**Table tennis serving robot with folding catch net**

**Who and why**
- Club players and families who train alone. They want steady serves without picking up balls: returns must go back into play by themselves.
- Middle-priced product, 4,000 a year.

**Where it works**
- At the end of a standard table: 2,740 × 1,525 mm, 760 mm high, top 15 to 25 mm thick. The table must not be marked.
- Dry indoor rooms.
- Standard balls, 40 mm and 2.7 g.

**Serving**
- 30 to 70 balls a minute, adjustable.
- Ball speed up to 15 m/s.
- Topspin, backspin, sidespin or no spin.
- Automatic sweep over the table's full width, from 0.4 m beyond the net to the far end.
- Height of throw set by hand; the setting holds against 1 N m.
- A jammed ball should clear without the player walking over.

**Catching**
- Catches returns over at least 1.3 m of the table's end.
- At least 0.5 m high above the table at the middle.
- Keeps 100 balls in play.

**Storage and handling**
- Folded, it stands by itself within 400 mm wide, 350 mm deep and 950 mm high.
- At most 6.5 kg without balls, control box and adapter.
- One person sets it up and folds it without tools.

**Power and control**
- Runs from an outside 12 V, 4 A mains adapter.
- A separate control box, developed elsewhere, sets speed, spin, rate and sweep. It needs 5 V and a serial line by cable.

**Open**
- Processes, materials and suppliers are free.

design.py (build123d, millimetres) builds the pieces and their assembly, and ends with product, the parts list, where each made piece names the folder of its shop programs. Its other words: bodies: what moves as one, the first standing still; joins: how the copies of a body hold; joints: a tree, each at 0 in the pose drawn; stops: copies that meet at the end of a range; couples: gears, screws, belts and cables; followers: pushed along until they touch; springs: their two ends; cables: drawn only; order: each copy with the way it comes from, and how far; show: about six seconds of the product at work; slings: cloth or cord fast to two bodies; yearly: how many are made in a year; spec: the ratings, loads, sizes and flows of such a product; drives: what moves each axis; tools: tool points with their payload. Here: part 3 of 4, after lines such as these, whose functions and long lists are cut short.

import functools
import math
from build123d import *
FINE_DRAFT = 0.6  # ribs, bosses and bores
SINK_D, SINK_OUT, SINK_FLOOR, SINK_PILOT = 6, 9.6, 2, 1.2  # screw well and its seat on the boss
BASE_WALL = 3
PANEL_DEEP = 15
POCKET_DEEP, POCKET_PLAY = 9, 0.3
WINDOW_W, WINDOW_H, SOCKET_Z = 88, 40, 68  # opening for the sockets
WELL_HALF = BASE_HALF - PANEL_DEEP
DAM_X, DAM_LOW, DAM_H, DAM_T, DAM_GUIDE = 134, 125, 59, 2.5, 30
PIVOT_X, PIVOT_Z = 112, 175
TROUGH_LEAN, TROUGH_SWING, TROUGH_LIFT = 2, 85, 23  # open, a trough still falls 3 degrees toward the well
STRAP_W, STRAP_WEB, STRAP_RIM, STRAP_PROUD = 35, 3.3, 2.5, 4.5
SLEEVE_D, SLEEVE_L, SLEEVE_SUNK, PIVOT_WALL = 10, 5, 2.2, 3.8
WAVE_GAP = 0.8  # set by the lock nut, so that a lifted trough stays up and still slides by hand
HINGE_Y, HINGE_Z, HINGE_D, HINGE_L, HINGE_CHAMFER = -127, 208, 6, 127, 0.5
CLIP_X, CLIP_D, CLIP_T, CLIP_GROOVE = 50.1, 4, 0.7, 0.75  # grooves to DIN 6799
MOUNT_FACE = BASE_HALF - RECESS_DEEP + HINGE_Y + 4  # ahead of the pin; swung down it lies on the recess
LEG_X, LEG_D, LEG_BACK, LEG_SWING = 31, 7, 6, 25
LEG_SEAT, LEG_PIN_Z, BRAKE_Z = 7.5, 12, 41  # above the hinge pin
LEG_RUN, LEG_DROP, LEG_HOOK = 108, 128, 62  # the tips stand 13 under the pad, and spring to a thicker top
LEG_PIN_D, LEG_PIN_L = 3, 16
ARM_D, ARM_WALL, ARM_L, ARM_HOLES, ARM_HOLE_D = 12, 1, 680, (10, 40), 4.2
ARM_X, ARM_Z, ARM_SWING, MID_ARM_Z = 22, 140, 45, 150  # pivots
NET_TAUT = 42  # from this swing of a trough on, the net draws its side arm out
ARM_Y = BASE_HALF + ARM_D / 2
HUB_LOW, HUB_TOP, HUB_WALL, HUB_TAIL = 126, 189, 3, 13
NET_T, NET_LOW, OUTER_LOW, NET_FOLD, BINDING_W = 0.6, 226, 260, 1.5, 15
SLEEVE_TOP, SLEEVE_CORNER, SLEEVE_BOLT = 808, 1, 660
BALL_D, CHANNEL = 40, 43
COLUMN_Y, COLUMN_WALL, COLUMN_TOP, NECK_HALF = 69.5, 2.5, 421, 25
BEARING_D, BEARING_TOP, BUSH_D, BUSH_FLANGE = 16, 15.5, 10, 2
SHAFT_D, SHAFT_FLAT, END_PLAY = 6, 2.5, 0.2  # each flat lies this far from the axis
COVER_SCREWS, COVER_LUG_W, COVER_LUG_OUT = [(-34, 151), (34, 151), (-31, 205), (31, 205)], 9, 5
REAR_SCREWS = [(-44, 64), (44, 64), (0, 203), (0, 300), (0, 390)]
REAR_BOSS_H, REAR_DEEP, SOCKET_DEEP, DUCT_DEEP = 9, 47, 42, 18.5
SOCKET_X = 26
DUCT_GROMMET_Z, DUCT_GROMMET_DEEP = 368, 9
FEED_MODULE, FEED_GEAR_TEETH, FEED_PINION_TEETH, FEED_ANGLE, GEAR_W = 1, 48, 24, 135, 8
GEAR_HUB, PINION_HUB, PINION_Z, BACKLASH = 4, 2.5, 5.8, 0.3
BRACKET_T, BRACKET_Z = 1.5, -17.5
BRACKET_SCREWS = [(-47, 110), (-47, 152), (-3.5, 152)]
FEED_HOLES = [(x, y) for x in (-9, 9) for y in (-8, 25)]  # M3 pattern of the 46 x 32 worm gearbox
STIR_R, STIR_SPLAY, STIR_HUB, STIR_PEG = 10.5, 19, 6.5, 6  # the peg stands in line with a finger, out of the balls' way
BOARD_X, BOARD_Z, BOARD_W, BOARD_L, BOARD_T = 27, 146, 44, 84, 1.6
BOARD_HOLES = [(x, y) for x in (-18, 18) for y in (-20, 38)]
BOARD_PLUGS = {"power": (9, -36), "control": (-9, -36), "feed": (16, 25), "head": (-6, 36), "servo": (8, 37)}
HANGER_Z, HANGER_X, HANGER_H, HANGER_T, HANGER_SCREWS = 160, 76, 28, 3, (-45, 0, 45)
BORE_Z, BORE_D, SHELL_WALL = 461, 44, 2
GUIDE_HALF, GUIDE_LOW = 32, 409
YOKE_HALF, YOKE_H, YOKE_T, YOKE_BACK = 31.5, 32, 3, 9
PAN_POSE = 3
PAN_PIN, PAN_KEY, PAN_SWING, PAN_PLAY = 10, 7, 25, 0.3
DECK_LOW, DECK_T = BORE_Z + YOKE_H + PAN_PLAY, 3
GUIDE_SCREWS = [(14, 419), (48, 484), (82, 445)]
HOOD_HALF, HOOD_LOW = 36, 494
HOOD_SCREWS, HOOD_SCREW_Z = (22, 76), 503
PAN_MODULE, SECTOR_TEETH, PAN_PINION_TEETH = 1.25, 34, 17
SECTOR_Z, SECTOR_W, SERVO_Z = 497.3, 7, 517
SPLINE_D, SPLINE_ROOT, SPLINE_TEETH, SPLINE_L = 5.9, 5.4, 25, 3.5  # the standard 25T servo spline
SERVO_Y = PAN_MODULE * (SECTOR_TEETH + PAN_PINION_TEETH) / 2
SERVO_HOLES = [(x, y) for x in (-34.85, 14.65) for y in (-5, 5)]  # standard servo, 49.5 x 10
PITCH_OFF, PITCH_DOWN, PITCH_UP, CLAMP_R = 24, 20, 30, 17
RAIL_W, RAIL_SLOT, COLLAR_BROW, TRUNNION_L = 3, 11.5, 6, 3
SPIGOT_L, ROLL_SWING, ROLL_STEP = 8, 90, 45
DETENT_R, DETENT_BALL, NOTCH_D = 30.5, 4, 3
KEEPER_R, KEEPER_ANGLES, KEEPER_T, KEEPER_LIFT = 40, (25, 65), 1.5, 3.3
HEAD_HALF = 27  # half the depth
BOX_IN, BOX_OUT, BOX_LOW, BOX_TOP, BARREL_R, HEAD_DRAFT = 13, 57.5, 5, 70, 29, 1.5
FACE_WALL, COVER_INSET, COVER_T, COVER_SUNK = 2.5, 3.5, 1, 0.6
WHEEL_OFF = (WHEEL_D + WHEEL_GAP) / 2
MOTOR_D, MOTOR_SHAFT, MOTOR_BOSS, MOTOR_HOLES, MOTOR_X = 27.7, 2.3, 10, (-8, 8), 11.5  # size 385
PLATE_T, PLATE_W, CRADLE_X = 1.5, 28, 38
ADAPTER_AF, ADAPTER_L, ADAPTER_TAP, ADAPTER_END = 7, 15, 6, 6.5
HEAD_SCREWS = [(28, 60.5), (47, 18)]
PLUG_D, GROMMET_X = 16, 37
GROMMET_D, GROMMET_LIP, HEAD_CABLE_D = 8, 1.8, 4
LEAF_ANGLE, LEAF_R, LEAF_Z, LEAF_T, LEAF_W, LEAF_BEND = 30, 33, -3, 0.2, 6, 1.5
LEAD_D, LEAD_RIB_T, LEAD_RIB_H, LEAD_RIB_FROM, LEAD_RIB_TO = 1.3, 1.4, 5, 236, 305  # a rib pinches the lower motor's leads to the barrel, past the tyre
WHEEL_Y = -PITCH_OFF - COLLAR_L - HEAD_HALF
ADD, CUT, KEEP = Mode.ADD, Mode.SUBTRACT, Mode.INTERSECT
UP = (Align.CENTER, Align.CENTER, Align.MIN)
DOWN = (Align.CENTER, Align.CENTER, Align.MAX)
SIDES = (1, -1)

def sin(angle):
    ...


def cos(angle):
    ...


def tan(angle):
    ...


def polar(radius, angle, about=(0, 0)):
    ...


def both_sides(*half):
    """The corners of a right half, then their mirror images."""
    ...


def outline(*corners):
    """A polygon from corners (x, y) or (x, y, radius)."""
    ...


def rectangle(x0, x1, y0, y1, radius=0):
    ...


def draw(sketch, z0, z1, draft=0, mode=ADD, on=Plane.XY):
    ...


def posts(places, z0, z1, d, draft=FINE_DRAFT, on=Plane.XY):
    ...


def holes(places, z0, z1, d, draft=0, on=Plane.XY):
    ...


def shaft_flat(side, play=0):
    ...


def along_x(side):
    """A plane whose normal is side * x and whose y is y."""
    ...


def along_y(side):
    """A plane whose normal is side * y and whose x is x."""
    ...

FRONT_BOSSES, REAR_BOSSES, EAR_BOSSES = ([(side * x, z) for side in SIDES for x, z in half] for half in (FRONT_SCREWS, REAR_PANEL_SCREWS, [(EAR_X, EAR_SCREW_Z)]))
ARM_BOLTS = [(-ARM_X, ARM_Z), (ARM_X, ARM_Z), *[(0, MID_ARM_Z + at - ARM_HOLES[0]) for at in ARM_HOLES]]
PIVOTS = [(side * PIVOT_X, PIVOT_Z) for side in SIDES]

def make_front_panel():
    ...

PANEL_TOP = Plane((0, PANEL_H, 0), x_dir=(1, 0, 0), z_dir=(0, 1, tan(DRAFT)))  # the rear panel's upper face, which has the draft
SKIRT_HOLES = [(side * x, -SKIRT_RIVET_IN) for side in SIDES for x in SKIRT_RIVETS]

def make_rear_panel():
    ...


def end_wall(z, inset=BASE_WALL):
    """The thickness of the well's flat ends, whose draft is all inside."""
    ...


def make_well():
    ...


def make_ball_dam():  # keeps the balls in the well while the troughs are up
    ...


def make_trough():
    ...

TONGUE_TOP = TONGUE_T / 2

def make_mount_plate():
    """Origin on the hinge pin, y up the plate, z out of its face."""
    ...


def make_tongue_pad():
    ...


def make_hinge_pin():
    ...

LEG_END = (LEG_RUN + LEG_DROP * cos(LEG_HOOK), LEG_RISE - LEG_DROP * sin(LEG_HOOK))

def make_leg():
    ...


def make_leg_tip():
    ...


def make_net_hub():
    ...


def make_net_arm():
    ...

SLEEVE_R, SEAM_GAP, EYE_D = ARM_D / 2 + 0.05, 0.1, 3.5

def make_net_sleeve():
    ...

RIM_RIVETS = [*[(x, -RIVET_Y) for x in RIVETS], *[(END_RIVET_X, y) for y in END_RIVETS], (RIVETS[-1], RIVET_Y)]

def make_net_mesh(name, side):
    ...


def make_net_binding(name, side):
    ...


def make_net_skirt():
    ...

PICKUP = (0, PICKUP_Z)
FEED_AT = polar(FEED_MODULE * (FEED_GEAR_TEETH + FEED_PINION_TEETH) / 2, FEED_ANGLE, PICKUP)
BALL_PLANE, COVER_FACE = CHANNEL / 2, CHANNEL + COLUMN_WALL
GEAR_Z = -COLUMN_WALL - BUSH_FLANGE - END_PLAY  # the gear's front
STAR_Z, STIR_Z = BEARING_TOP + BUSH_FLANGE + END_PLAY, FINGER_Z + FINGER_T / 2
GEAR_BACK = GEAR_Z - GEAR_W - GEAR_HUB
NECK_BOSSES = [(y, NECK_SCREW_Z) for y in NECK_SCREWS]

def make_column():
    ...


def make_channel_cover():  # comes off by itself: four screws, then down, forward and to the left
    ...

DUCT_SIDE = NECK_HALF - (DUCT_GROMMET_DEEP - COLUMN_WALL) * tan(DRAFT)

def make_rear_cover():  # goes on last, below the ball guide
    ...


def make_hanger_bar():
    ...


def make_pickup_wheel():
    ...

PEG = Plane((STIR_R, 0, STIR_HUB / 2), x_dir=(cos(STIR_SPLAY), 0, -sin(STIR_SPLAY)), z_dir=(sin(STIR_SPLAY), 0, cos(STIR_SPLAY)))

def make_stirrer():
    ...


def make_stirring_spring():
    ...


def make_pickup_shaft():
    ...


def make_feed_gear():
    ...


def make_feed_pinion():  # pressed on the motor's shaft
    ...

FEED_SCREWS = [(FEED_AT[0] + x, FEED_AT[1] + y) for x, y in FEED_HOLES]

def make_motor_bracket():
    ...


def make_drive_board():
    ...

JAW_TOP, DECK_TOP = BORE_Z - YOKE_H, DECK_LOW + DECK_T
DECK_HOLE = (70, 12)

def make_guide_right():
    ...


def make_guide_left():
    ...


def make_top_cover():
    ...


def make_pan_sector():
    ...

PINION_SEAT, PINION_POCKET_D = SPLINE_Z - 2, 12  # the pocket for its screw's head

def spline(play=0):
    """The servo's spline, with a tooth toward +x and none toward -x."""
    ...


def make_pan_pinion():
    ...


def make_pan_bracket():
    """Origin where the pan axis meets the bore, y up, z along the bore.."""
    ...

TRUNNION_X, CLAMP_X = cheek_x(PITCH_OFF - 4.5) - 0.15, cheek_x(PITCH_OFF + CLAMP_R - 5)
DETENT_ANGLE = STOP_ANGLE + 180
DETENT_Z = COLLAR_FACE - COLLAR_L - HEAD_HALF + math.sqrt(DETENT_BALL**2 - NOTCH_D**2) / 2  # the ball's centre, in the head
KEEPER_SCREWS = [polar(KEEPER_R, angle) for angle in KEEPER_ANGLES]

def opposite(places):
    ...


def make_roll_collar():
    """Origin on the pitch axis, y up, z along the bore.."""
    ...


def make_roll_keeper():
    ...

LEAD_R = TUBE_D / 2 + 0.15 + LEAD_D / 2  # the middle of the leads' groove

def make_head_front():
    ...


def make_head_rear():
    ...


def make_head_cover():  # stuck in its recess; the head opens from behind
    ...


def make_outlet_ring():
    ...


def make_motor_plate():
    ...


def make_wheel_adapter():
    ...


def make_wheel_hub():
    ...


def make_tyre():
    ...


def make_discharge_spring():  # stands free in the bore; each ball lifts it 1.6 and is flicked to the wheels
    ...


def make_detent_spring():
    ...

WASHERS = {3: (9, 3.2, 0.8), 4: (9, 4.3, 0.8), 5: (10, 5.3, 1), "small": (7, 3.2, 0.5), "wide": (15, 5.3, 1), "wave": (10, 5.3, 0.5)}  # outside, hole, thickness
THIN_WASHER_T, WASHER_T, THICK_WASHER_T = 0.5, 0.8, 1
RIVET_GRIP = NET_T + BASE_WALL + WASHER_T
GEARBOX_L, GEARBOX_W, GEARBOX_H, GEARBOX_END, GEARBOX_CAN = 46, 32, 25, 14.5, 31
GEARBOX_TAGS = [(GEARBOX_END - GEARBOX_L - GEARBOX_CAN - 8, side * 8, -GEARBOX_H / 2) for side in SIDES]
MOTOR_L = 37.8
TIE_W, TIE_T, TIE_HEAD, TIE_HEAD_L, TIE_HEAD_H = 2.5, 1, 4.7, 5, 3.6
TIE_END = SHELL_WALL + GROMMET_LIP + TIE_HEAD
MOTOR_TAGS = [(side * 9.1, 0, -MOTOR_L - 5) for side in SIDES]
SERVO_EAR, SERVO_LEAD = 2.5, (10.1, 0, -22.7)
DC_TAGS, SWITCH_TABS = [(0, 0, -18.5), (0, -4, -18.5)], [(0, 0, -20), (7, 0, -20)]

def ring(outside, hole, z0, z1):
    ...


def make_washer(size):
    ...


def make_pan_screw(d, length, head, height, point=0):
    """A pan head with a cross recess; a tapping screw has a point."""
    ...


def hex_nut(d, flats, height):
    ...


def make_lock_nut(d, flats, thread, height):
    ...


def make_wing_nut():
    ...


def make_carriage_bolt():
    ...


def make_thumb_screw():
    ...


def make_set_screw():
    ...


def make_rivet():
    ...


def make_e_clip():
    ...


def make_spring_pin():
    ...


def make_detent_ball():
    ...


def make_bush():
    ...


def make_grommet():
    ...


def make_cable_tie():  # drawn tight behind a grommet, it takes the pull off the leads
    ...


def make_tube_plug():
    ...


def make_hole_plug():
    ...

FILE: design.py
def make_wheel_motor():
    with BuildPart() as motor:
        Cylinder(MOTOR_D / 2, MOTOR_L - 5.5, align=DOWN)
        fillet(motor.edges().sort_by(Axis.Z)[-1], 0.9)
        posts([(0, 0)], -1, -MOTOR_L, MOTOR_D - 1, 0)
        posts([(0, 0)], 2, -MOTOR_L - 2.5, MOTOR_BOSS, 0)
        holes([(0, 0)], 2, -3, MOTOR_SHAFT + 0.04)
        holes([(x, 0) for x in MOTOR_HOLES], 0, -3, 2.5)
        with Locations(*MOTOR_TAGS):
            Box(0.4, 2.8, 5, align=UP)
    return motor.part


def make_wheel_motor_shaft():
    with BuildPart() as shaft:
        posts([(0, 0)], -2.9, 12, MOTOR_SHAFT, 0)
        chamfer(shaft.edges().sort_by(Axis.Z)[-1], 0.2)
    return shaft.part


def make_feed_motor():
    back = GEARBOX_END - GEARBOX_L
    with BuildPart() as motor:
        draw(rectangle(back, GEARBOX_END, -GEARBOX_W / 2, GEARBOX_W / 2, 3), -GEARBOX_H, 0)
        posts([(0, 0)], 0, 0.8, 10, 0)
        posts([(-GEARBOX_H / 2, 0)], -back, GEARBOX_CAN - back, 24.4, 0, along_x(-1))
        with Locations(*GEARBOX_TAGS):
            Box(8, 0.5, 2.8, align=(Align.MIN, Align.CENTER, Align.CENTER))
        holes([(0, 0)], 1, -GEARBOX_H, SHAFT_D + 0.1)
        holes([(-y, x) for x, y in FEED_HOLES], 0, -5, 3)
    return motor.part


def make_feed_motor_shaft():
    with BuildPart() as shaft:
        posts([(0, 0)], -GEARBOX_H, 14, SHAFT_D, 0)
        chamfer(shaft.edges().filter_by(GeomType.CIRCLE), 0.4)
        draw(shaft_flat(1), 3, 14, mode=CUT)
    return shaft.part


def make_pan_servo():
    with BuildPart() as case:
        draw(rectangle(-30.3, 10.1, -10, 10, 1), -26.7, 10)
        draw(rectangle(-37.35, 17.15, -10, 10, 1.6), 0, SERVO_EAR)
        holes(SERVO_HOLES, 0, SERVO_EAR, 4.4)
        posts([(0, 0)], 10, 11.6, 13, 0)
        posts([(-8, 0)], 10, 11.6, 10, 0)
        holes([(0, 0)], 11.6, 9.6, SPLINE_D + 0.4)
    return case.part


def make_pan_servo_output():
    with BuildPart() as output:
        posts([(0, 0)], 9.6, 11.6, SPLINE_D, 0)
        draw(spline(), 11.6, 15.4)
        holes([(0, 0)], 15.4, 10.6, 3)
    return output.part


def make_control_socket():
    contacts = [polar(2.7, 45 + 90 * k) for k in range(4)]
    with BuildPart() as socket:
        posts([(0, 0)], -6.5, 9.5, 12, 0)
        posts([(0, 0)], -2, 0, 15, 0)
        holes([(0, 0)], 9.5, 1, 9.6)
        posts(contacts, -10, 7.5, 1, 0)
    return socket.part


def make_power_socket():
    with BuildPart() as socket:
        posts([(0, 0)], -14, 0, 12, 0)
        posts([(0, 0)], 0, 2, 13.8, 0)
        holes([(0, 0)], 2, -8, 6.3)
        posts([(0, 0)], -8, 1, 2, 0)
        with Locations(*DC_TAGS):
            Box(2.2, 0.4, 4.5, align=UP)
    return socket.part


def make_power_switch():
    with BuildPart() as switch:
        draw(rectangle(-10.5, 10.5, -7.5, 7.5, 1), 0, 2)
        Box(18.9, 12.7, 12.5, align=DOWN)
        draw(outline(*both_sides((9.4, -8), (10.1, -2.9), (9.4, -COLUMN_WALL))), -2.8, 2.8, on=along_y(-1))
        draw(outline((-8, 2), (8, 2), (8, 4.5), (0, 2.4), (-8, 2.4)), -5.5, 5.5, on=along_y(-1))
        with Locations(*SWITCH_TABS):
            Box(0.8, 4.8, 7.5, align=UP)
    return switch.part


# ---------------------------------------------------------------- places


def facing(y, z=0, side=-1):
    """A frame whose y is up and whose z looks toward the player, or away from the player."""
    return Location(Plane((0, y, z), x_dir=(-side, 0, 0), z_dir=(0, side, 0)))


def at(frame, places, z, turn=Rot()):
    return [frame * Pos(x, y, z) * turn for x, y in places]


def point(frame, *local):
    return [round(v, 3) for v in (frame * Pos(*local)).position]


def way(frame, *local):
    return [round(v, 4) for v in (frame * Pos(*local)).position - frame.position]


FLIP, HALF_TURN = Rot(180, 0, 0), Rot(0, 0, 180)
TO_X = {side: along_x(side).location for side in SIDES}
FRONT, REAR = facing(-WELL_HALF), facing(WELL_HALF, side=1)
TROUGH = Pos(PIVOT_X, 0, PIVOT_Z) * Rot(0, TROUGH_LEAN, 0) * Location(Plane((-STRAP_W / 2, 0, -TROUGH_LIFT), x_dir=(0, 0, 1), z_dir=(1, 0, 0)))
TROUGHS = [TROUGH, HALF_TURN * TROUGH]
TROUGH_RIVETS = [frame * Pos(x, side * y, 0) for side, frame in zip(SIDES, TROUGHS) for x, y in RIM_RIVETS]
SKIRT_SEATS = at(REAR * PANEL_TOP.location, SKIRT_HOLES, 0, FLIP)
PIVOT_AXES = [*at(FRONT, PIVOTS, PANEL_DEEP - POCKET_DEEP), *at(REAR, PIVOTS[::-1], PANEL_DEEP - POCKET_DEEP)]
STRAP_FACE = STRAP_WEB - (STRAP_W - WASHERS["wide"][0]) / 2 * tan(FINE_DRAFT)

WELL_SEATS = [*[FRONT * Pos(x, z, -end_wall(z + 3.3)) * FLIP for x, z in FRONT_BOSSES], *at(FRONT, EAR_BOSSES, -BASE_WALL - 0.1, FLIP)]
MOUNT = facing(HINGE_Y, HINGE_Z)
LEGS = [Pos(side * LEG_X, HINGE_Y + LEG_BACK, HINGE_Z + LEG_SEAT) for side in SIDES]
BRAKES = at(MOUNT, [(side * LEG_X, BRAKE_Z) for side in SIDES], 0)
ARMS = [(ARM_X, ARM_Z), (-ARM_X, ARM_Z), (0, MID_ARM_Z)]
SLEEVE_EYES = [Pos(x, 0, 0) * facing(ARM_Y, z - ARM_HOLES[0] + SLEEVE_BOLT, 1) for x, z in ARMS]
COLUMN = facing(COLUMN_Y)
FEED = COLUMN * Pos(*PICKUP)
STIRRING = FEED * Pos(0, 0, STIR_Z) * PEG.location
GEARBOX = COLUMN * Pos(*FEED_AT, BRACKET_Z - BRACKET_T) * Rot(0, 0, -90)
BOARD = COLUMN * Pos(BOARD_X, BOARD_Z, BRACKET_Z) * Rot(0, 180, 0)
CONTROL_SOCKET = COLUMN * Pos(SOCKET_X, SOCKET_Z, COLUMN_WALL - SOCKET_DEEP) * FLIP
POWER_SOCKET, POWER_SWITCH = at(COLUMN, [(-SOCKET_X, SOCKET_Z), (0, SOCKET_Z)], -SOCKET_DEEP, FLIP)
HANGERS = [(side * HANGER_X, HANGER_Z) for side in SIDES]
GUIDE = Plane.YZ.location
SERVO = Location(Plane((0, SERVO_Y, SERVO_Z), x_dir=(0, -1, 0), z_dir=(0, 0, -1)))
PAN, PINION_TURN = Rot(0, 0, PAN_POSE), Rot(0, 0, -PAN_POSE * SECTOR_TEETH / PAN_PINION_TEETH)
YOKE, COLLAR, HEAD = (PAN * facing(y, BORE_Z) for y in (0, -PITCH_OFF, WHEEL_Y))
CLAMP = COLLAR * Pos(0, 0, CLAMP_R) * TO_X[1]
BOXES = [HEAD, HEAD * HALF_TURN]
AXLES = [box * Pos(0, WHEEL_OFF, 0) * TO_X[-1] for box in BOXES]
MOTORS = [axle * Pos(0, 0, -MOTOR_X) for axle in AXLES]
DETENT = HEAD * Pos(*polar(DETENT_R, DETENT_ANGLE), DETENT_Z)
LEAF = HEAD * Rot(0, 0, LEAF_ANGLE) * Pos(0, 0, LEAF_Z)
GROMMETS = [COLUMN * TO_X[1] * Pos(DUCT_GROMMET_DEEP, DUCT_GROMMET_Z, DUCT_SIDE) * Rot(0, 0, 90), HEAD * Pos(GROMMET_X, BOX_LOW, 0) * Rot(90, 0, 0)]
WELL_SEAT = SINK_PILOT + SINK_FLOOR

if __name__ == "__main__":
    tapping, long_tapping = make_pan_screw(2.9, 9.5, 5.5, 2.4, 2.3), make_pan_screw(3.5, 13, 6.6, 2.9, 2.8)
    m3, m3_long = (make_pan_screw(3, length, 5.6, 2.4) for length in (6, 20))
    m2_5, m4, m5 = make_pan_screw(2.5, 4, 5, 2.1), make_pan_screw(4, 25, 8, 3.1), make_pan_screw(5, 20, 9.5, 3.7)
    m3_nut, m4_nut, m5_nut = make_lock_nut(3, 5.5, 2.4, 4), make_lock_nut(4, 7, 3.2, 5), make_lock_nut(5, 8, 4.7, 6.2)
    washer = {size: make_washer(size) for size in WASHERS}
    trough, dam, leg, tip, arm, sleeve = make_trough(), make_ball_dam(), make_leg(), make_leg_tip(), make_net_arm(), make_net_sleeve()
    rivet, bush, plug, grommet, tyre, hub = make_rivet(), make_bush(), make_hole_plug(), make_grommet(), make_tyre(), make_wheel_hub()
    assembly = Compound(children=[
        Location() * make_well(),  # Ball well-1
        FRONT * make_front_panel(),  # Front panel-1
        REAR * make_rear_panel(),  # Rear panel-1
        *[place * long_tapping for place in WELL_SEATS],  # Well screw
        *[place * long_tapping for place in at(REAR, REAR_BOSSES, PANEL_DEEP)],  # Rear panel screw
        *[Pos(side * DAM_X - DAM_T / 2, 0, DAM_LOW) * GUIDE * dam for side in SIDES],  # Ball dam
        *[place * trough for place in TROUGHS],  # Trough
        *[place * Pos(0, 0, -SLEEVE_SUNK) * ring(SLEEVE_D, 5.3, 0, SLEEVE_L) for place in PIVOT_AXES],  # Pivot sleeve
        *[place * Pos(0, 0, STRAP_FACE) * washer["wide"] for place in PIVOT_AXES],  # Pivot washer
        *[place * Pos(0, 0, STRAP_FACE + THICK_WASHER_T) * washer["wave"] for place in PIVOT_AXES],  # Pivot wave washer
        *[place * Pos(0, 0, STRAP_FACE + THICK_WASHER_T + WAVE_GAP) * m5 for place in PIVOT_AXES],  # Pivot screw
        *[place * Pos(0, 0, -PIVOT_WALL) * FLIP * washer[5] for place in PIVOT_AXES],  # Pivot nut washer
        *[place * Pos(0, 0, -PIVOT_WALL - THICK_WASHER_T) * FLIP * m5_nut for place in PIVOT_AXES],  # Pivot nut
        MOUNT * make_mount_plate(),  # Mount plate-1
        Pos(0, HINGE_Y, HINGE_Z + TONGUE_TOP) * Rot(-FINE_DRAFT, 0, 0) * make_tongue_pad(),  # Table pad-1
        MOUNT * TO_X[1] * make_hinge_pin(),  # Hinge pin-1
        *[MOUNT * TO_X[side] * Pos(0, 0, CLIP_X) * Rot(0, 0, 90 - 90 * side) * HALF_TURN * make_e_clip() for side in SIDES],  # Hinge clip
        *[place * leg for place in LEGS],  # Support leg
        *[place * Pos(0, *LEG_END) * Rot(-90 - LEG_HOOK, 0, 0) * tip for place in LEGS],  # Leg tip
        *[place * Pos(LEG_PIN_L / 2, 0, LEG_PIN_Z - LEG_SEAT) * TO_X[1] * make_spring_pin() for place in LEGS],  # Leg pin
        *[place * Pos(0, 0, MOUNT_FACE) * ring(5, 4, -4, 0) for place in BRAKES],  # Brake insert
        *[place * Pos(0, 0, LEG_D / 2 - LEG_BACK + 4) * make_set_screw() for place in BRAKES],  # Brake screw
        REAR * Pos(0, 0, PANEL_DEEP) * make_net_hub(),  # Net hub-1
        *[Pos(x, ARM_Y, z - ARM_HOLES[0]) * arm for x, z in ARMS],  # Net arm
        *[Pos(x, ARM_Y, z - ARM_HOLES[0] + ARM_L) * make_tube_plug() for x, z in ARMS],  # Arm plug
        *[place * m4 for place in at(REAR, ARM_BOLTS, PANEL_DEEP + ARM_D + HUB_WALL)],  # Arm screw
        *[place * washer[4] for place in at(REAR, ARM_BOLTS, PANEL_DEEP - BASE_WALL, FLIP)],  # Arm washer
        *[place * m4_nut for place in at(REAR, ARM_BOLTS, PANEL_DEEP - BASE_WALL - WASHER_T, FLIP)],  # Arm nut
        *[Pos(x, ARM_Y, z - ARM_Z + NET_LOW) * sleeve for x, z in ARMS],  # Net sleeve
        *[place * Pos(0, 0, SLEEVE_R + NET_T) * washer[3] for place in SLEEVE_EYES],  # Sleeve washer
        *[place * Pos(0, 0, SLEEVE_R + NET_T + WASHER_T) * m3_long for place in SLEEVE_EYES],  # Sleeve screw
        *[place * FLIP * Pos(0, 0, SLEEVE_R + NET_T) * m3_nut for place in SLEEVE_EYES],  # Sleeve nut
        Location() * make_net_mesh("Inner", 1),  # Inner net right-1
        Location() * make_net_mesh("Inner", -1),  # Inner net left-1
        Location() * make_net_mesh("Outer", 1),  # Outer net right-1
        Location() * make_net_mesh("Outer", -1),  # Outer net left-1
        Location() * make_net_mesh("End", 1),  # End net right-1
        Location() * make_net_mesh("End", -1),  # End net left-1
        Location() * make_net_binding("Inner", 1),  # Inner binding right-1
        Location() * make_net_binding("Inner", -1),  # Inner binding left-1
        Location() * make_net_binding("Outer", 1),  # Outer binding right-1
        Location() * make_net_binding("Outer", -1),  # Outer binding left-1
        Location() * make_net_binding("End", 1),  # End binding right-1
        Location() * make_net_binding("End", -1),  # End binding left-1
        Location() * make_net_binding("Elastic", 1),  # Foot elastic right-1
        Location() * make_net_binding("Elastic", -1),  # Foot elastic left-1
        Location() * make_net_skirt(),  # Net skirt-1
        *[place * Pos(0, 0, BASE_WALL) * rivet for place in TROUGH_RIVETS + SKIRT_SEATS],  # Net rivet
        *[place * Pos(0, 0, -NET_T - WASHER_T) * washer[3] for place in TROUGH_RIVETS + SKIRT_SEATS],  # Net washer
        COLUMN * make_column(),  # Column-1
        COLUMN * make_channel_cover(),  # Channel cover-1
        *[place * tapping for place in at(COLUMN, COVER_SCREWS, BALL_PLANE + COLUMN_WALL)],  # Channel screw
        FEED * Pos(0, 0, BEARING_TOP) * bush,  # Pickup bush-1
        FEED * Pos(0, 0, -COLUMN_WALL) * FLIP * bush,  # Pickup bush-2
        FEED * make_pickup_shaft(),  # Pickup shaft-1
        FEED * make_pickup_wheel(),  # Pickup wheel-1
        FEED * Pos(0, 0, STIR_Z) * make_stirrer(),  # Stirrer-1
        STIRRING * make_stirring_spring(),  # Stirring spring-1
        FEED * Pos(0, 0, GEAR_Z - GEAR_W) * make_feed_gear(),  # Feed gear-1
        FEED * Pos(0, 0, STIR_Z + STIR_HUB) * washer[3],  # Shaft washer-1
        FEED * Pos(0, 0, GEAR_BACK) * FLIP * washer[3],  # Shaft washer-2
        FEED * Pos(0, 0, STIR_Z + STIR_HUB + WASHER_T) * m3,  # Shaft screw-1
        FEED * Pos(0, 0, GEAR_BACK - WASHER_T) * FLIP * m3,  # Shaft screw-2
        COLUMN * Pos(0, 0, BRACKET_Z - BRACKET_T) * make_motor_bracket(),  # Motor bracket-1
        *[place * tapping for place in at(COLUMN, BRACKET_SCREWS, BRACKET_Z - BRACKET_T, FLIP)],  # Bracket screw
        GEARBOX * make_feed_motor(),  # Feed motor-1
        GEARBOX * make_feed_motor_shaft(),  # Feed motor shaft-1
        *[place * m3 for place in at(COLUMN, FEED_SCREWS, BRACKET_Z)],  # Gearbox screw
        GEARBOX * Pos(0, 0, PINION_Z) * make_feed_pinion(),  # Feed pinion-1
        BOARD * make_drive_board(),  # Drive board-1
        *[place * tapping for place in at(BOARD, BOARD_HOLES, BOARD_T)],  # Board screw
        COLUMN * make_rear_cover(),  # Rear cover-1
        *[place * tapping for place in at(COLUMN, REAR_SCREWS, -COLUMN_WALL - REAR_BOSS_H - SINK_FLOOR, FLIP)],  # Rear cover screw
        CONTROL_SOCKET * make_control_socket(),  # Control socket-1
        CONTROL_SOCKET * Pos(0, 0, COLUMN_WALL) * hex_nut(12, 14, 2),  # Control socket nut-1
        POWER_SOCKET * make_power_socket(),  # Power socket-1
        POWER_SOCKET * Pos(0, 0, -COLUMN_WALL) * FLIP * hex_nut(12, 14, 4.3),  # Power socket nut-1
        POWER_SWITCH * make_power_switch(),  # Power switch-1
        COLUMN * Pos(0, HANGER_Z, -REAR_DEEP - HANGER_T) * make_hanger_bar(),  # Hanger bar-1
        *[COLUMN * Pos(x, HANGER_Z, COLUMN_WALL - REAR_DEEP) * washer["small"] for x in HANGER_SCREWS],  # Hanger washer
        *[COLUMN * Pos(x, HANGER_Z, COLUMN_WALL - REAR_DEEP + THIN_WASHER_T) * m3 for x in HANGER_SCREWS],  # Hanger screw
        *[place * make_carriage_bolt() for place in at(REAR, HANGERS[::-1], PANEL_DEEP)],  # Carriage bolt
        *[place * make_wing_nut() for place in at(COLUMN, HANGERS, -REAR_DEEP)],  # Wing nut
        GUIDE * make_guide_right(),  # Ball guide right-1
        GUIDE * make_guide_left(),  # Ball guide left-1
        *[place * tapping for place in at(GUIDE, GUIDE_SCREWS, WELL_SEAT)],  # Guide screw
        *[Pos(side * GUIDE_HALF, y, z) * TO_X[side] * tapping for side in SIDES for y, z in NECK_BOSSES],  # Neck screw
        *[place * grommet for place in GROMMETS],  # Grommet
        *[place * Pos(0, 0, TIE_HEAD / 2 - TIE_END) * HALF_TURN * Rot(90, 0, 0) * make_cable_tie() for place in GROMMETS],  # Cable tie
        Location() * make_top_cover(),  # Top cover-1
        *[Pos(side * HOOD_HALF, y, HOOD_SCREW_Z) * TO_X[side] * tapping for side in SIDES for y in HOOD_SCREWS],  # Top cover screw
        SERVO * make_pan_servo(),  # Pan servo-1
        Pos(0, SERVO_Y, SERVO_Z) * PINION_TURN * FLIP * make_pan_servo_output(),  # Pan servo output-1
        *[place * long_tapping for place in at(SERVO, SERVO_HOLES, SERVO_EAR)],  # Servo screw
        Pos(0, SERVO_Y, SECTOR_Z) * PINION_TURN * make_pan_pinion(),  # Pan pinion-1
        Pos(0, SERVO_Y, SECTOR_Z + PINION_SEAT) * FLIP * m3,  # Pinion screw-1
        PAN * Pos(0, 0, SECTOR_Z) * make_pan_sector(),  # Pan sector-1
        Pos(0, 0, SECTOR_Z + SECTOR_W) * washer[3],  # Sector washer-1
        Pos(0, 0, SECTOR_Z + SECTOR_W + WASHER_T) * tapping,  # Sector screw-1
        YOKE * make_pan_bracket(),  # Pan bracket-1
        COLLAR * make_roll_collar(),  # Roll collar-1
        *[COLLAR * TO_X[side] * Pos(0, 0, TRUNNION_X) * ring(6, 3.2, 0, TRUNNION_L) for side in SIDES],  # Trunnion sleeve
        *[COLLAR * TO_X[side] * Pos(0, 0, TRUNNION_X + TRUNNION_L) * tapping for side in SIDES],  # Trunnion screw
        CLAMP * Pos(0, 0, CLAMP_X) * ring(5, 4, -5, 0),  # Clamp insert-1
        CLAMP * Pos(0, 0, YOKE_HALF) * washer[4],  # Clamp washer-1
        CLAMP * Pos(0, 0, YOKE_HALF + WASHER_T) * make_thumb_screw(),  # Clamp knob-1
        HEAD * make_head_rear(),  # Head rear shell-1
        HEAD * make_head_front(),  # Head front shell-1
        *[place * tapping for place in at(HEAD, opposite(HEAD_SCREWS), -WELL_SEAT, FLIP)],  # Head screw
        *[box * Pos(0, 0, HEAD_HALF - COVER_SUNK) * make_head_cover() for box in BOXES],  # Head cover
        HEAD * Pos(0, 0, HEAD_HALF) * make_outlet_ring(),  # Outlet ring-1
        *[box * Pos(0, 0, -HEAD_HALF - KEEPER_LIFT - KEEPER_T) * make_roll_keeper() for box in BOXES],  # Roll keeper
        *[place * tapping for place in at(HEAD, opposite(KEEPER_SCREWS), -HEAD_HALF - KEEPER_LIFT - KEEPER_T, FLIP)],  # Keeper screw
        DETENT * make_detent_ball(),  # Detent ball-1
        DETENT * Pos(0, 0, DETENT_BALL / 2) * make_detent_spring(),  # Detent spring-1
        LEAF * make_discharge_spring(),  # Discharge spring-1
        LEAF * Pos(LEAF_R, 0, LEAF_T) * tapping,  # Discharge screw-1
        *[place * make_wheel_motor() for place in MOTORS],  # Wheel motor
        *[place * make_wheel_motor_shaft() for place in MOTORS],  # Wheel motor shaft
        *[place * make_motor_plate() for place in MOTORS],  # Motor plate
        *[place * Pos(x, 0, PLATE_T) * m2_5 for place in MOTORS for x in MOTOR_HOLES],  # Motor screw
        *[axle * Pos(0, 0, ADAPTER_END - ADAPTER_L) * make_wheel_adapter() for axle in AXLES],  # Wheel adapter
        *[axle * hub for axle in AXLES],  # Wheel hub
        *[axle * tyre for axle in AXLES],  # Tyre
        *[axle * Pos(0, 0, ADAPTER_END + 2) * m3 for axle in AXLES],  # Wheel screw
        *[axle * Pos(0, 0, BOX_IN) * plug for axle in AXLES],  # Wheel plug
    ])

# ---------------------------------------------------------------- product


def copies(name, count, first=1):
    return [f"{name}-{k}" for k in range(first, first + count)]


def made(name, material, finish, **more):
    return {name: {"folder": name.lower().replace(" ", "_"), "material": material, "finish": finish, **more}}


def bought(what, *names, **more):
    return {name: {"bought": what, **more} for name in names}


def thread(male, d, pitch, z0, z1, x=0, y=0):
    return {"male": male, "d": d, "pitch": pitch, "from": [x, y, z0], "to": [x, y, z1]}


def put(names, source=None, travel=30, **more):
    return {"put": names if isinstance(names, list) else [names], **({"from": source, "travel": travel} if source else {}), **more}


def group(name, *steps):
    return {"group": name, "steps": list(steps)}


def hinge(name, on, moves, where, axis, swing=None, **more):
    return {"name": name, "type": "hinge", "on": on, "moves": moves, "at": list(where), "axis": list(axis), **({"range": swing} if swing else {}), **more}


def cable(d, finish, *points):
    return {"d": d, "finish": finish, "through": [list(p) for p in points]}


def via(body, frame, local, heading):
    return body, point(frame, *local), way(frame, *heading)


BLACK, GLOSS = "black plastic", "#0c0c0e plastic"
WHEEL_MOTOR = "small brushed DC motor 385, 12 V, 9500 rpm"
FEED_MOTOR = "worm gear motor JGY-370, 12 V 4 W, 60 rpm, 0.28 N m, shaft 6 mm"
PAN_SERVO = "hobby servo standard 55 g, metal gears, 1 N m"
CONTROL_PLUG = "GX aviation connector, 12 mm panel socket, 4 pins, 125 V, 5 A"
POWER_PLUG = "DC barrel socket DC-022B 5.5 x 2.1, M12, two tags, 24 V 5 A"
HANDS, LEVELS = {"right": 1, "left": 2}, {"upper": 1, "lower": 2}
MESH_GRAMS, CLOTH = {"Inner": 32, "Outer": 36, "End": 16}, {"material": "fabric", "finish": "black fabric"}
STEEL = {"material": "mild steel", "finish": "zinc steel"}
PIECES = {
    **made("Ball well", "ABS", BLACK), **made("Front panel", "ABS", GLOSS), **made("Rear panel", "ABS", GLOSS),
    **made("Ball dam", "ABS", BLACK), **made("Trough", "ABS", GLOSS),
    **made("Mount plate", "PA6-GF30", "#24282c plastic"), **made("Table pad", "rubber", "black rubber"),
    **made("Hinge pin", "free-cutting steel 11SMnPb30", "nickel"), **made("Support leg", "steel C45", "chrome"),
    **made("Leg tip", "rubber", "black rubber"),
    **made("Net hub", "PA6-GF30", BLACK), **made("Net arm", "mild steel S235", "black paint"), **made("Net sleeve", "fabric", "black fabric"),
    **made("Net skirt", **CLOTH), **{name: piece for layer in MESH_GRAMS for hand in HANDS for name, piece in made(f"{layer} binding {hand}", **CLOTH).items()},
    **made("Column", "ABS", BLACK), **made("Rear cover", "ABS", BLACK),
    **made("Channel cover", "PC", "#1e2124 plastic"),
    **made("Pickup shaft", "free-cutting steel 11SMnPb30", "steel"), **made("Pickup wheel", "acetal (POM)", "white plastic"),
    **made("Stirrer", "acetal (POM)", BLACK), **made("Stirring spring", "stainless steel 304", "stainless steel", flexible=True),
    **made("Feed gear", "acetal (POM)", "white plastic"), **made("Feed pinion", "PA6", "white plastic"),
    **made("Motor bracket", "galvanised steel DX51D", "zinc steel"), **made("Hanger bar", "galvanised steel DX51D", "zinc steel"),
    **made("Drive board", "FR4", "green"),
    **made("Ball guide right", "ABS", BLACK), **made("Ball guide left", "ABS", BLACK), **made("Top cover", "ABS", BLACK),
    **made("Pan pinion", "PA6", "white plastic"), **made("Pan sector", "acetal (POM)", "white plastic"),
    **made("Pan bracket", "PA6-GF30", BLACK), **made("Roll collar", "PA6-GF30", BLACK), **made("Roll keeper", "galvanised steel DX51D", "zinc steel"),
    **made("Head rear shell", "ABS", BLACK), **made("Head front shell", "ABS", BLACK),
    **made("Head cover", "PC", "#3a3d40 plastic"), **made("Outlet ring", "ABS", "#b9b7ae plastic"),
    **made("Detent spring", "spring steel", "steel"), **made("Discharge spring", "stainless spring steel 301", "blackened steel", flexible=True),
    **made("Motor plate", "galvanised steel DX51D", "zinc steel"), **made("Wheel adapter", "brass C360", "brass"),
    **made("Wheel hub", "ABS", BLACK), **made("Tyre", "foam", "#c8401c rubber"),
    **{f"{layer} net {hand}": {"bought": "knitted polyester mesh, 160 g/m2, sold by the metre, cut to length", "grams": grams, **CLOTH} for layer, grams in MESH_GRAMS.items() for hand in HANDS},
    **bought(f"woven elastic tape, {BINDING_W} wide, sold by the metre, cut to length", *[f"Foot elastic {hand}" for hand in HANDS], grams=0.8, **CLOTH),
    **bought("TAPPING 2.9x9.5", "Channel screw", "Bracket screw", "Board screw", "Rear cover screw", "Sector screw", "Keeper screw", "Discharge screw"),
    **bought("TAPPING 2.9x9.5", "Guide screw", "Neck screw", "Top cover screw", "Trunnion screw", "Head screw", finish="blackened steel"),
    **bought("TAPPING 3.5x13", "Well screw", "Rear panel screw", "Servo screw"),
    # The machine screws without a lock nut, and the brake screws, are bought with a locking patch
    **bought("ISO7045 M2.5x4", "Motor screw"), **bought("ISO7045 M3x6", "Shaft screw", "Gearbox screw", "Pinion screw", "Wheel screw", "Hanger screw"),
    **bought("ISO7045 M3x20", "Sleeve screw"), **bought("ISO10511 M3", "Sleeve nut"), **bought("ISO7089 M3", "Hanger washer"),
    **bought("ISO7045 M4x25", "Arm screw"), **bought("ISO7089 M4", "Arm washer", "Clamp washer"), **bought("ISO10511 M4", "Arm nut"),
    **bought("ISO7045 M5x20", "Pivot screw", finish="nickel"), **bought("DIN137 M5", "Pivot wave washer"), **bought("ISO7089 M5", "Pivot nut washer"), **bought("ISO7040 M5", "Pivot nut"),
    **bought("ISO4026 M4x4", "Brake screw", finish="nickel"), **bought("INSERT M4x4", "Brake insert", finish="nickel"), **bought("INSERT M4x5", "Clamp insert"),
    **bought("DIN6799 4", "Hinge clip"), **bought("DIN315 M5", "Wing nut"), **bought(f"BALL {DETENT_BALL}", "Detent ball"),
    **bought(f"RIVET 3x{RIVET_GRIP:g}", "Net rivet", finish="blackened steel"),
    **bought("large or penny washer ISO7093 M5, 15 x 1, zinc steel", "Pivot washer", grams=1.21, **STEEL),
    **bought("large or penny washer ISO7093 M3, 9 x 0.8, zinc steel", "Shaft washer", "Sector washer", "Net washer", "Sleeve washer", grams=0.35, **STEEL),
    **bought("round spacer M5 x 5, bore 5.3, outside 10, nylon", "Pivot sleeve", material="pa6", finish=BLACK, grams=0.32),
    **bought("round spacer M3 x 3, bore 3.2, outside 6, nylon", "Trunnion sleeve", material="pa6", finish=BLACK, grams=0.07),
    **bought("slotted spring pin ISO 8752 3 x 16, heavy duty", "Leg pin", material="spring steel", finish="oiled spring steel", grams=0.54),
    **bought("carriage bolt M5 x 30, DIN 603, class 4.6, zinc plated", "Carriage bolt", grams=5.6, threads=[thread(True, 5, 0.8, -30, -14)], **STEEL),
    **bought("knurled thumb screw M4 x 8, with collar, head 16 x 9.5", "Clamp knob", material="stainless steel 303", finish="blackened steel", grams=8.4, threads=[thread(True, 4, 0.7, 0, -8)]),
    **bought("flanged sintered bush 6 x 10 x 6, flange 14 x 2", "Pickup bush", material="sintered bronze SINT-A50, oil-soaked", finish="bronze", grams=3),
    **bought("rubber grommet for an 8 mm hole, 8 x 5, 2 mm panel", "Grommet", material="rubber", finish="black rubber", grams=0.5, flexible=True),
    **bought("hole plug 16 mm, flat head 20, panel 0.8 to 3.2", "Wheel plug", material="pa66", finish=BLACK, grams=0.95),
    **bought("nylon tie, 2.5 wide, drawn round a 4 mm cable", "Cable tie", material="pa66", finish=BLACK, grams=0.3),
    **bought("ribbed tube plug, round 12, wall 0.8 to 2", "Arm plug", material="ldpe", finish=BLACK, grams=0.6),
    **bought(WHEEL_MOTOR, "Wheel motor", material="steel", finish="zinc steel", grams=75.2, threads=[thread(False, 2.5, 0.45, 0, -3, x) for x in MOTOR_HOLES]),
    **bought(WHEEL_MOTOR, "Wheel motor shaft", material="steel", finish="steel", grams=0.48),
    **bought(FEED_MOTOR, "Feed motor", material="zinc alloy", finish="zinc alloy", grams=147, threads=[thread(False, 3, 0.5, 0, -5, -y, x) for x, y in FEED_HOLES]),
    **bought(FEED_MOTOR, "Feed motor shaft", material="steel", finish="steel", grams=8.6),
    **bought(PAN_SERVO, "Pan servo", material="pa6, glass-filled", finish=BLACK, grams=53.8),
    **bought(PAN_SERVO, "Pan servo output", material="brass", finish="brass", grams=1.2, threads=[thread(False, 3, 0.5, 15.4, 10.6)]),
    **bought(CONTROL_PLUG, "Control socket", material="zinc alloy, nickel plated", finish="nickel", grams=6.2, threads=[thread(True, 12, 1, 0, 9.5)]),
    **bought(CONTROL_PLUG + ", its nut", "Control socket nut", material="brass", finish="nickel", grams=1, threads=[thread(False, 12, 1, 0, 2)]),
    **bought(POWER_PLUG, "Power socket", material="pa6, glass-filled", finish=BLACK, grams=2.6, threads=[thread(True, 12, 1, -14, 0)]),
    **bought(POWER_PLUG + ", its nut", "Power socket nut", material="brass", finish="nickel", grams=2.1, threads=[thread(False, 12, 1, 0, 4.3)]),
    **bought("rectangular rocker switch 21 x 15, cut-out 19.2 x 13, 1-pole, 6 A", "Power switch", material="pa66", finish=BLACK, grams=3.7),
}

HAND_SIDES = list(zip(HANDS, HANDS.values(), SIDES))
RIM = len(RIM_RIVETS)
INNER_CLOTH, OUTER_CLOTH = ({hand: [f"{name} {hand}-1" for name in names] for hand in HANDS}
                            for names in (("Inner net", "Inner binding"), ("Outer net", "Outer binding", "Foot elastic", "End net", "End binding")))
BODIES = {
    "base": ["Ball well-1"],
    **{f"{hand} trough": [f"Trough-{k}", *copies("Net rivet", RIM, RIM * (k - 1) + 1), *copies("Net washer", RIM, RIM * (k - 1) + 1), *OUTER_CLOTH[hand]] for hand, k in HANDS.items()},
    **{f"{hand} arm": [f"{name}-{k}" for name in ("Net arm", "Arm plug", "Net sleeve", "Sleeve washer", "Sleeve screw", "Sleeve nut")] for hand, k in HANDS.items()},
    **{f"{hand} dam": [f"Ball dam-{k}"] for hand, k in HANDS.items()},
    "mount": ["Mount plate-1", "Table pad-1", *copies("Brake insert", 2), *copies("Brake screw", 2)],
    **{f"{hand} leg": [f"Support leg-{k}", f"Leg tip-{k}", f"Leg pin-{k}"] for hand, k in HANDS.items()},
    "pickup": ["Pickup shaft-1", "Pickup wheel-1", "Stirrer-1", "Feed gear-1", "Stirring spring-1", *copies("Shaft washer", 2), *copies("Shaft screw", 2)],
    "feed pinion": ["Feed pinion-1", "Feed motor shaft-1"],
    "pan pinion": ["Pan pinion-1", "Pan servo output-1", "Pinion screw-1"],
    "yoke": ["Pan bracket-1", "Pan sector-1", "Sector washer-1", "Sector screw-1"],
    "collar": ["Roll collar-1", *copies("Trunnion sleeve", 2), *copies("Trunnion screw", 2), "Clamp insert-1", "Clamp washer-1", "Clamp knob-1"],
    "head": ["Head rear shell-1", "Head front shell-1", "Outlet ring-1", "Discharge spring-1", "Discharge screw-1", "Detent spring-1", "Grommet-2", "Cable tie-2",
             *[copy for name in ("Head screw", "Keeper screw", "Motor screw") for copy in copies(name, 4)],
             *[copy for name in ("Head cover", "Roll keeper", "Wheel motor", "Motor plate", "Wheel plug") for copy in copies(name, 2)]],
    "detent": ["Detent ball-1"],
    **{f"{level} wheel": [f"{name}-{k}" for name in ("Wheel motor shaft", "Wheel adapter", "Wheel hub", "Tyre", "Wheel screw")] for level, k in LEVELS.items()},
}

JOINS = [
    ["Table pad-1", "Mount plate-1", "glue"], ["Feed pinion-1", "Feed motor shaft-1", "press"],
    ["Clamp insert-1", "Roll collar-1", "press"], *[[name, "Mount plate-1", "press"] for name in copies("Brake insert", 2)],  # knurled and melted in
    ["Stirring spring-1", "Stirrer-1", "clamp"],  # the coils grip their peg
    ["Outlet ring-1", "Head front shell-1", "glue"], ["Power switch-1", "Rear cover-1", "snap"],
    *[[f"Arm plug-{k}", f"Net arm-{k}", "press"] for k in (1, 2, 3)],
    *[[f"{a}-{k}", b if "-" in b else f"{b}-{k}", how] for k in (1, 2) for a, b, how in (
        ("Hinge clip", "Hinge pin-1", "snap"), ("Leg tip", "Support leg", "press"), ("Leg pin", "Support leg", "press"),
        ("Pickup bush", "Column-1", "press"), ("Head cover", "Head front shell-1", "glue"),
        ("Wheel adapter", "Wheel motor shaft", "press"), ("Tyre", "Wheel hub", "glue"), ("Wheel plug", "Head front shell-1", "snap"), ("Wheel plug", "Head rear shell-1", "snap"))],
    *[[f"{a} {hand}-1", b, "sew"] for hand, k in HANDS.items() for a, b in (
        *[(f"{layer} binding", f"{layer} net {hand}-1") for layer in MESH_GRAMS], ("Foot elastic", f"Outer net {hand}-1"), ("End net", f"Outer net {hand}-1"),
        *[(name, f"Net sleeve-{k}") for name in ("Inner net", "Inner binding", "Outer net", "Outer binding", "Foot elastic", "End net", "End binding")],
        ("Inner net", "Net sleeve-3"), ("Inner binding", "Net sleeve-3"), ("Inner net", "Net skirt-1"))],
]

X, Y, Z = [1, 0, 0], [0, 1, 0], [0, 0, 1]
LEFT, AHEAD, BELOW = [-1, 0, 0], [0, -1, 0], [0, 0, -1]
OUT, BACK, HEAD_RIGHT, HEAD_LEFT = way(HEAD, 0, 0, 1), way(HEAD, 0, 0, -1), way(HEAD, *X), way(HEAD, *LEFT)
OPEN = {hand: {f"{hand} trough.slide": TROUGH_LIFT, f"{hand} trough.turn": TROUGH_SWING} for hand in HANDS}
JOINTS = [
    hinge("pan", "base", "yoke", point(YOKE), Z, [-PAN_SWING - PAN_POSE, PAN_SWING - PAN_POSE]),
    hinge("pitch", "yoke", "collar", point(COLLAR), HEAD_LEFT, [-PITCH_DOWN, PITCH_UP], after=OPEN["right"], holds_by=["Clamp washer-1", "Pan bracket-1"]),  # folded, the end net lies on the head
    hinge("roll", "collar", "head", point(HEAD), OUT, [-ROLL_SWING, ROLL_SWING], holds_by=["Detent ball-1", "Roll collar-1"]),
    *[hinge(f"{level} wheel", "head", f"{level} wheel", point(axle), way(axle, *Z)) for level, axle in zip(LEVELS, AXLES)],
    hinge("pickup", "base", "pickup", point(FEED), AHEAD),
    hinge("feed pinion", "base", "feed pinion", point(GEARBOX), AHEAD),
    hinge("pan pinion", "base", "pan pinion", point(SERVO), Z),
    {"name": "detent", "type": "slide", "on": "head", "moves": "detent", "at": point(DETENT), "axis": OUT, "range": [0, 1]},
    hinge("mount", "base", "mount", point(MOUNT), X, [0, 180], holds_by="hand"),
    *[joint for (hand, k, side), trough_frame, leg_frame in zip(HAND_SIDES, TROUGHS, LEGS) for joint in (
        {"name": f"{hand} trough", "type": "turn-slide", "on": "base", "moves": f"{hand} trough", "at": point(trough_frame, 0, 0, STRAP_W / 2), "axis": way(trough_frame, 1, 0, 0),
         "about": [0, side, 0], "range": {"slide": [0, TROUGH_LIFT], "turn": [0, TROUGH_SWING]}, "after": {f"{hand} trough.slide": TROUGH_LIFT}, "holds_by": [f"Pivot washer-{k}", f"Trough-{k}"]},
        hinge(f"{hand} arm", "base", f"{hand} arm", (side * ARM_X, ARM_Y, ARM_Z), (0, side, 0), [0, ARM_SWING], after={**OPEN[hand], f"{hand} trough.turn": NET_TAUT}, holds_by=[f"Net arm-{k}", "Net hub-1"]),
        hinge(f"{hand} leg", "mount", f"{hand} leg", point(leg_frame), (0, 0, -side), [0, LEG_SWING], after={"mount": 180}, holds_by=[f"Brake screw-{k}", f"Support leg-{k}"]),
        # A dam is pulled right out to let the trough's balls into the well.
        {"name": f"{hand} dam", "type": "slide", "on": "base", "moves": f"{hand} dam", "at": [side * DAM_X, 0, DAM_LOW], "axis": Z, "range": [0, DAM_GUIDE + BALL_D],
         "lifts_off": True, "comes_out": True, "after": OPEN[hand]})],
]

STOPS = [
    *[{"joint": "pitch", "at": end, "between": ["Clamp knob-1", "Pan bracket-1"]} for end in (-PITCH_DOWN, PITCH_UP)],
    *[{"joint": "roll", "at": side * ROLL_SWING, "between": ["Head rear shell-1", "Roll collar-1"]} for side in SIDES],
    *[{"joint": "mount", "at": end, "between": ["Mount plate-1", "Front panel-1"]} for end in (0, 180)],
    *[{"joint": f"{hand} leg", "at": end, "between": [f"Leg pin-{k}", "Mount plate-1"]} for hand, k in HANDS.items() for end in (0, LEG_SWING)],
    *[{"joint": f"{hand} trough.{motion}", "at": end, "between": [f"Trough-{k}", other]} for hand, k in HANDS.items()
      for motion, end, other in (("slide", TROUGH_LIFT, f"Pivot sleeve-{k}"), ("turn", TROUGH_SWING, "Front panel-1"))],
    *[{"joint": f"{hand} arm", "at": end, "between": [f"Net arm-{k}", "Net hub-1"]} for hand, k in HANDS.items() for end in (0, ARM_SWING)],
]

# Rails: 12 V 4 A from the mains adapter, through the power socket, the switch and the board's fuse; 5 V 2 A from the board's step-down converter.
# Upper and lower wheel motor, 12 V, 0.8 A each at rated load, 4.3 A blocked: a low-side MOSFET with a soft start, a shunt and a 1.1 A resettable fuse each,
#   by the four-core head cable. The controller sets each current against its duty, and stops a wheel that stands for half a second, at any speed setting.
# Feed motor, 12 V, 0.3 A, 1 A stalled: an H-bridge with a shunt, by two leads. At a ball jam it turns the wheel back a quarter turn and goes on; it stops at the third try.
# Pan servo, 5 V, 1.5 A at its peak, with its own potentiometer: a timer output, by its three-core lead.
# Control box, which has the stop key and is left out: 5 V and a serial line, by the four-pin socket. The switch cuts all drives.
PLUG_SIZES = {name: (11, 3.96) if name == "power" else (7, 2.5) for name in BOARD_PLUGS}  # height and pitch: JST VH, 10 A, for the supply, else XH
RED, DARK, BLUE = "red plastic", "black rubber", "blue plastic"


def inside(x, z, depth, *heading):
    """A point behind the ball channel, that deep in the rear cover."""
    return via("base", COLUMN, (x, z, -depth), heading)


def plug(name, contact=0, heading=(0, 0, 1), above=(0, 0)):
    """A lead's end in its plug on the board, or a point on its way there."""
    (x, y), (height, pitch) = BOARD_PLUGS[name], PLUG_SIZES[name]
    return inside(BOARD_X - x + contact * pitch, BOARD_Z + y + above[0], BOARD_T + height - BRACKET_Z + above[1], *heading)


def into_plug(name, contact, rise=6):
    return plug(name, contact, (0, 1, 0), (-rise, rise)), plug(name, contact)


def in_head(local, *heading):
    return via("head", HEAD, local, heading)


def round_barrel(z, angles):
    """Points in the leads' groove, and in the gap between the barrel and the head's outer wall that leads to it."""
    return [in_head((*polar(LEAD_R, angle), z), sin(angle), -cos(angle), 0) for angle in angles]


def fixed(x, y, z, *heading):
    return "base", [x, y, z], list(heading)


def servo_lead(k, colour):
    """One of the three cores: up the duct, through the deck, and round the servo to its front end."""
    aside, top = 1.3 * k, SERVO_Z - SERVO_LEAD[2] + 1.3 * k
    return cable(1.3, colour, plug("servo", k, (0, 0, -1)), inside(11 + aside, 191, 32 + aside, -1, 0.6, 0), inside(-11 + aside, 197, 19 + aside, -0.5, 1, 0.6), inside(aside - 12, 230, 9, *Y),
                 fixed(aside - 12, DUCT_Y, 415, *Z), fixed(aside - 9, 72, 448, *Z), fixed(aside, DECK_HOLE[0], DECK_LOW - 6, *Z), fixed(aside, DECK_HOLE[0], DECK_TOP + 3, *Z),
                 fixed(-20, 55, 515 + aside, 0, -1, 0.5), fixed(-20, 22, top - 5, 0, -1, 0.3), fixed(-9, 10, top, *X), fixed(0, 17, top, *Y), fixed(0, SERVO_Y - SERVO_LEAD[0], top, *Y))


DUCT_Y, TAG_X, SHEATH_END = COLUMN_Y + 9, MOTOR_X + MOTOR_L + 3, BOX_LOW + TIE_END
CABLES = [
    cable(1.6, RED, via("base", POWER_SOCKET, DC_TAGS[0], X), via("base", POWER_SWITCH, SWITCH_TABS[0], X)),
    cable(1.6, RED, via("base", POWER_SWITCH, SWITCH_TABS[1], AHEAD), *into_plug("power", 0.5)),
    cable(1.6, DARK, via("base", POWER_SOCKET, DC_TAGS[1], AHEAD), inside(-8, 90, 30, 1, 0.4, 0), *into_plug("power", -0.5)),
    *[cable(1.2, colour, via("base", CONTROL_SOCKET, (*polar(2.7, angle), -10), AHEAD), *into_plug("control", k - 1.5))
      for k, (angle, colour) in enumerate(((225, RED), (135, DARK), (45, BLUE), (315, "yellow plastic")))],
    *[cable(1.3, colour, via("base", GEARBOX, tag, LEFT if k else (0, 0, -1)), inside(-8, 195 - 3 * k, 37, 1, 0, 0), plug("feed", k - 0.5, (0, -1, 0), (6, 6)), plug("feed", k - 0.5))
      for k, (tag, colour) in enumerate(zip(GEARBOX_TAGS[::-1], (RED, DARK)))],
    *[servo_lead(k - 1, colour) for k, colour in enumerate(("brown plastic", RED, "orange plastic"))],
    cable(HEAD_CABLE_D, DARK, plug("head", heading=(-0.5, 0.8, 0.3)), inside(13, 222, 10, -0.1, 1, 0.1), inside(12, 260, DUCT_GROMMET_DEEP, *Y), inside(8, 305, DUCT_GROMMET_DEEP, -0.15, 1, 0),
          inside(1, DUCT_GROMMET_Z - 16, DUCT_GROMMET_DEEP, *Y), via("base", GROMMETS[0], (0, 0, -TIE_END), Z), via("base", GROMMETS[0], (0, 0, 3), Z),
          fixed(52, 72, 342, 0, -0.3, -1), fixed(52, 40, 314, *AHEAD), fixed(50, 2, 346, 0, -1, 1),  # the loop hangs slack at any pan, pitch and roll
          via("yoke", HEAD, (40, -86, -36), (0, 0.4, 1)), in_head((GROMMET_X, -40, 0), *Y), in_head((GROMMET_X, SHEATH_END, 0), *Y)),
    *[cable(1.3, colour, in_head((GROMMET_X + 1, SHEATH_END, side), *Y), in_head((40.5, 23, side * 5.5), 0.7, 1, side * 0.5), in_head((TAG_X, 32, side * 9.1), 0.2, 1, 0), in_head((TAG_X, WHEEL_OFF, side * 9.1), *Y))
      for side, colour in zip(SIDES, (RED, DARK))],
    *[cable(LEAD_D, colour, in_head((GROMMET_X - 1, SHEATH_END, side), *Y), in_head((36, 19.5 + side, -6), *BELOW), in_head((33, 12.5, z + 7), -0.6, -1, -0.6), in_head((26.5, 9, z + 1), -0.6, -0.6, -0.2),
            *round_barrel(z, range(0, -127, -14)), in_head((-27, -21, z + 6), -1, -0.2, 0.6),
            in_head((-43, -25.5, side * 8 - 2), -1, -0.2, 0.4), in_head((-TAG_X, -33, side * 9.1), *AHEAD), in_head((-TAG_X, -WHEEL_OFF, side * 9.1), *AHEAD))
      for side, z, colour in zip(SIDES, (FACE_WALL - HEAD_HALF + k * LEAD_D for k in (2.1, 1)), (BLUE, "yellow plastic"))],
]

ORDER = [
    put("Ball well-1"), put("Front panel-1", AHEAD), put(copies("Well screw", 6), Y, 260),  # the lower four go in through the holes in the well's rear end
    put("Rear panel-1", Y), put(copies("Rear panel screw", 6), Y),
    put(copies("Ball dam", 2), Z, 80),
    put(copies("Net arm", 3), Y), put(copies("Arm plug", 3), Z), put("Net hub-1", Y), put(copies("Arm screw", 4), Y, 40),
    *[put(copies(name, 4), path=[[0, -16, 0], [0, 0, 100]]) for name in ("Arm washer", "Arm nut")],
    put(copies("Carriage bolt", 2), Y, 40),
    group("wheel head",
          put("Head rear shell-1"), put("Discharge spring-1", OUT, 40), put("Discharge screw-1", OUT, 40),
          *[step for k, motor_side, wheel_side in ((1, HEAD_RIGHT, HEAD_LEFT), (2, HEAD_LEFT, HEAD_RIGHT)) for step in (
              group(f"wheel unit {k}", put(f"Motor plate-{k}"), put([f"Wheel motor-{k}", f"Wheel motor shaft-{k}"], motor_side), put(copies("Motor screw", 2, 2 * k - 1), wheel_side),
                    put(f"Wheel adapter-{k}", wheel_side), group(f"wheel {k}", put(f"Wheel hub-{k}"), put(f"Tyre-{k}", wheel_side)),
                    put(f"@wheel {k}", wheel_side), put(f"Wheel screw-{k}", wheel_side)),
              put(f"@wheel unit {k}", OUT, 60))],
          put("Grommet-2", OUT), put("Cable tie-2", in_place="tied"), put("Head front shell-1", OUT, 40), put(copies("Head screw", 4), BACK, 40),
          put(copies("Head cover", 2), OUT), put("Outlet ring-1", OUT), put("Wheel plug-1", HEAD_LEFT), put("Wheel plug-2", HEAD_RIGHT),
          put("Detent spring-1", BACK), put("Detent ball-1", BACK),
          group("collar", put("Roll collar-1"), put("Clamp insert-1", HEAD_RIGHT)), put("@collar", BACK),
          put(copies("Roll keeper", 2), BACK, 8), put(copies("Keeper screw", 4), BACK, 50),
          put("Pan bracket-1", BACK, 70), put("Trunnion sleeve-1", HEAD_RIGHT, 10), put("Trunnion sleeve-2", HEAD_LEFT, 10), put("Trunnion screw-1", HEAD_RIGHT), put("Trunnion screw-2", HEAD_LEFT),
          put("Clamp washer-1", HEAD_RIGHT), put("Clamp knob-1", HEAD_RIGHT)),
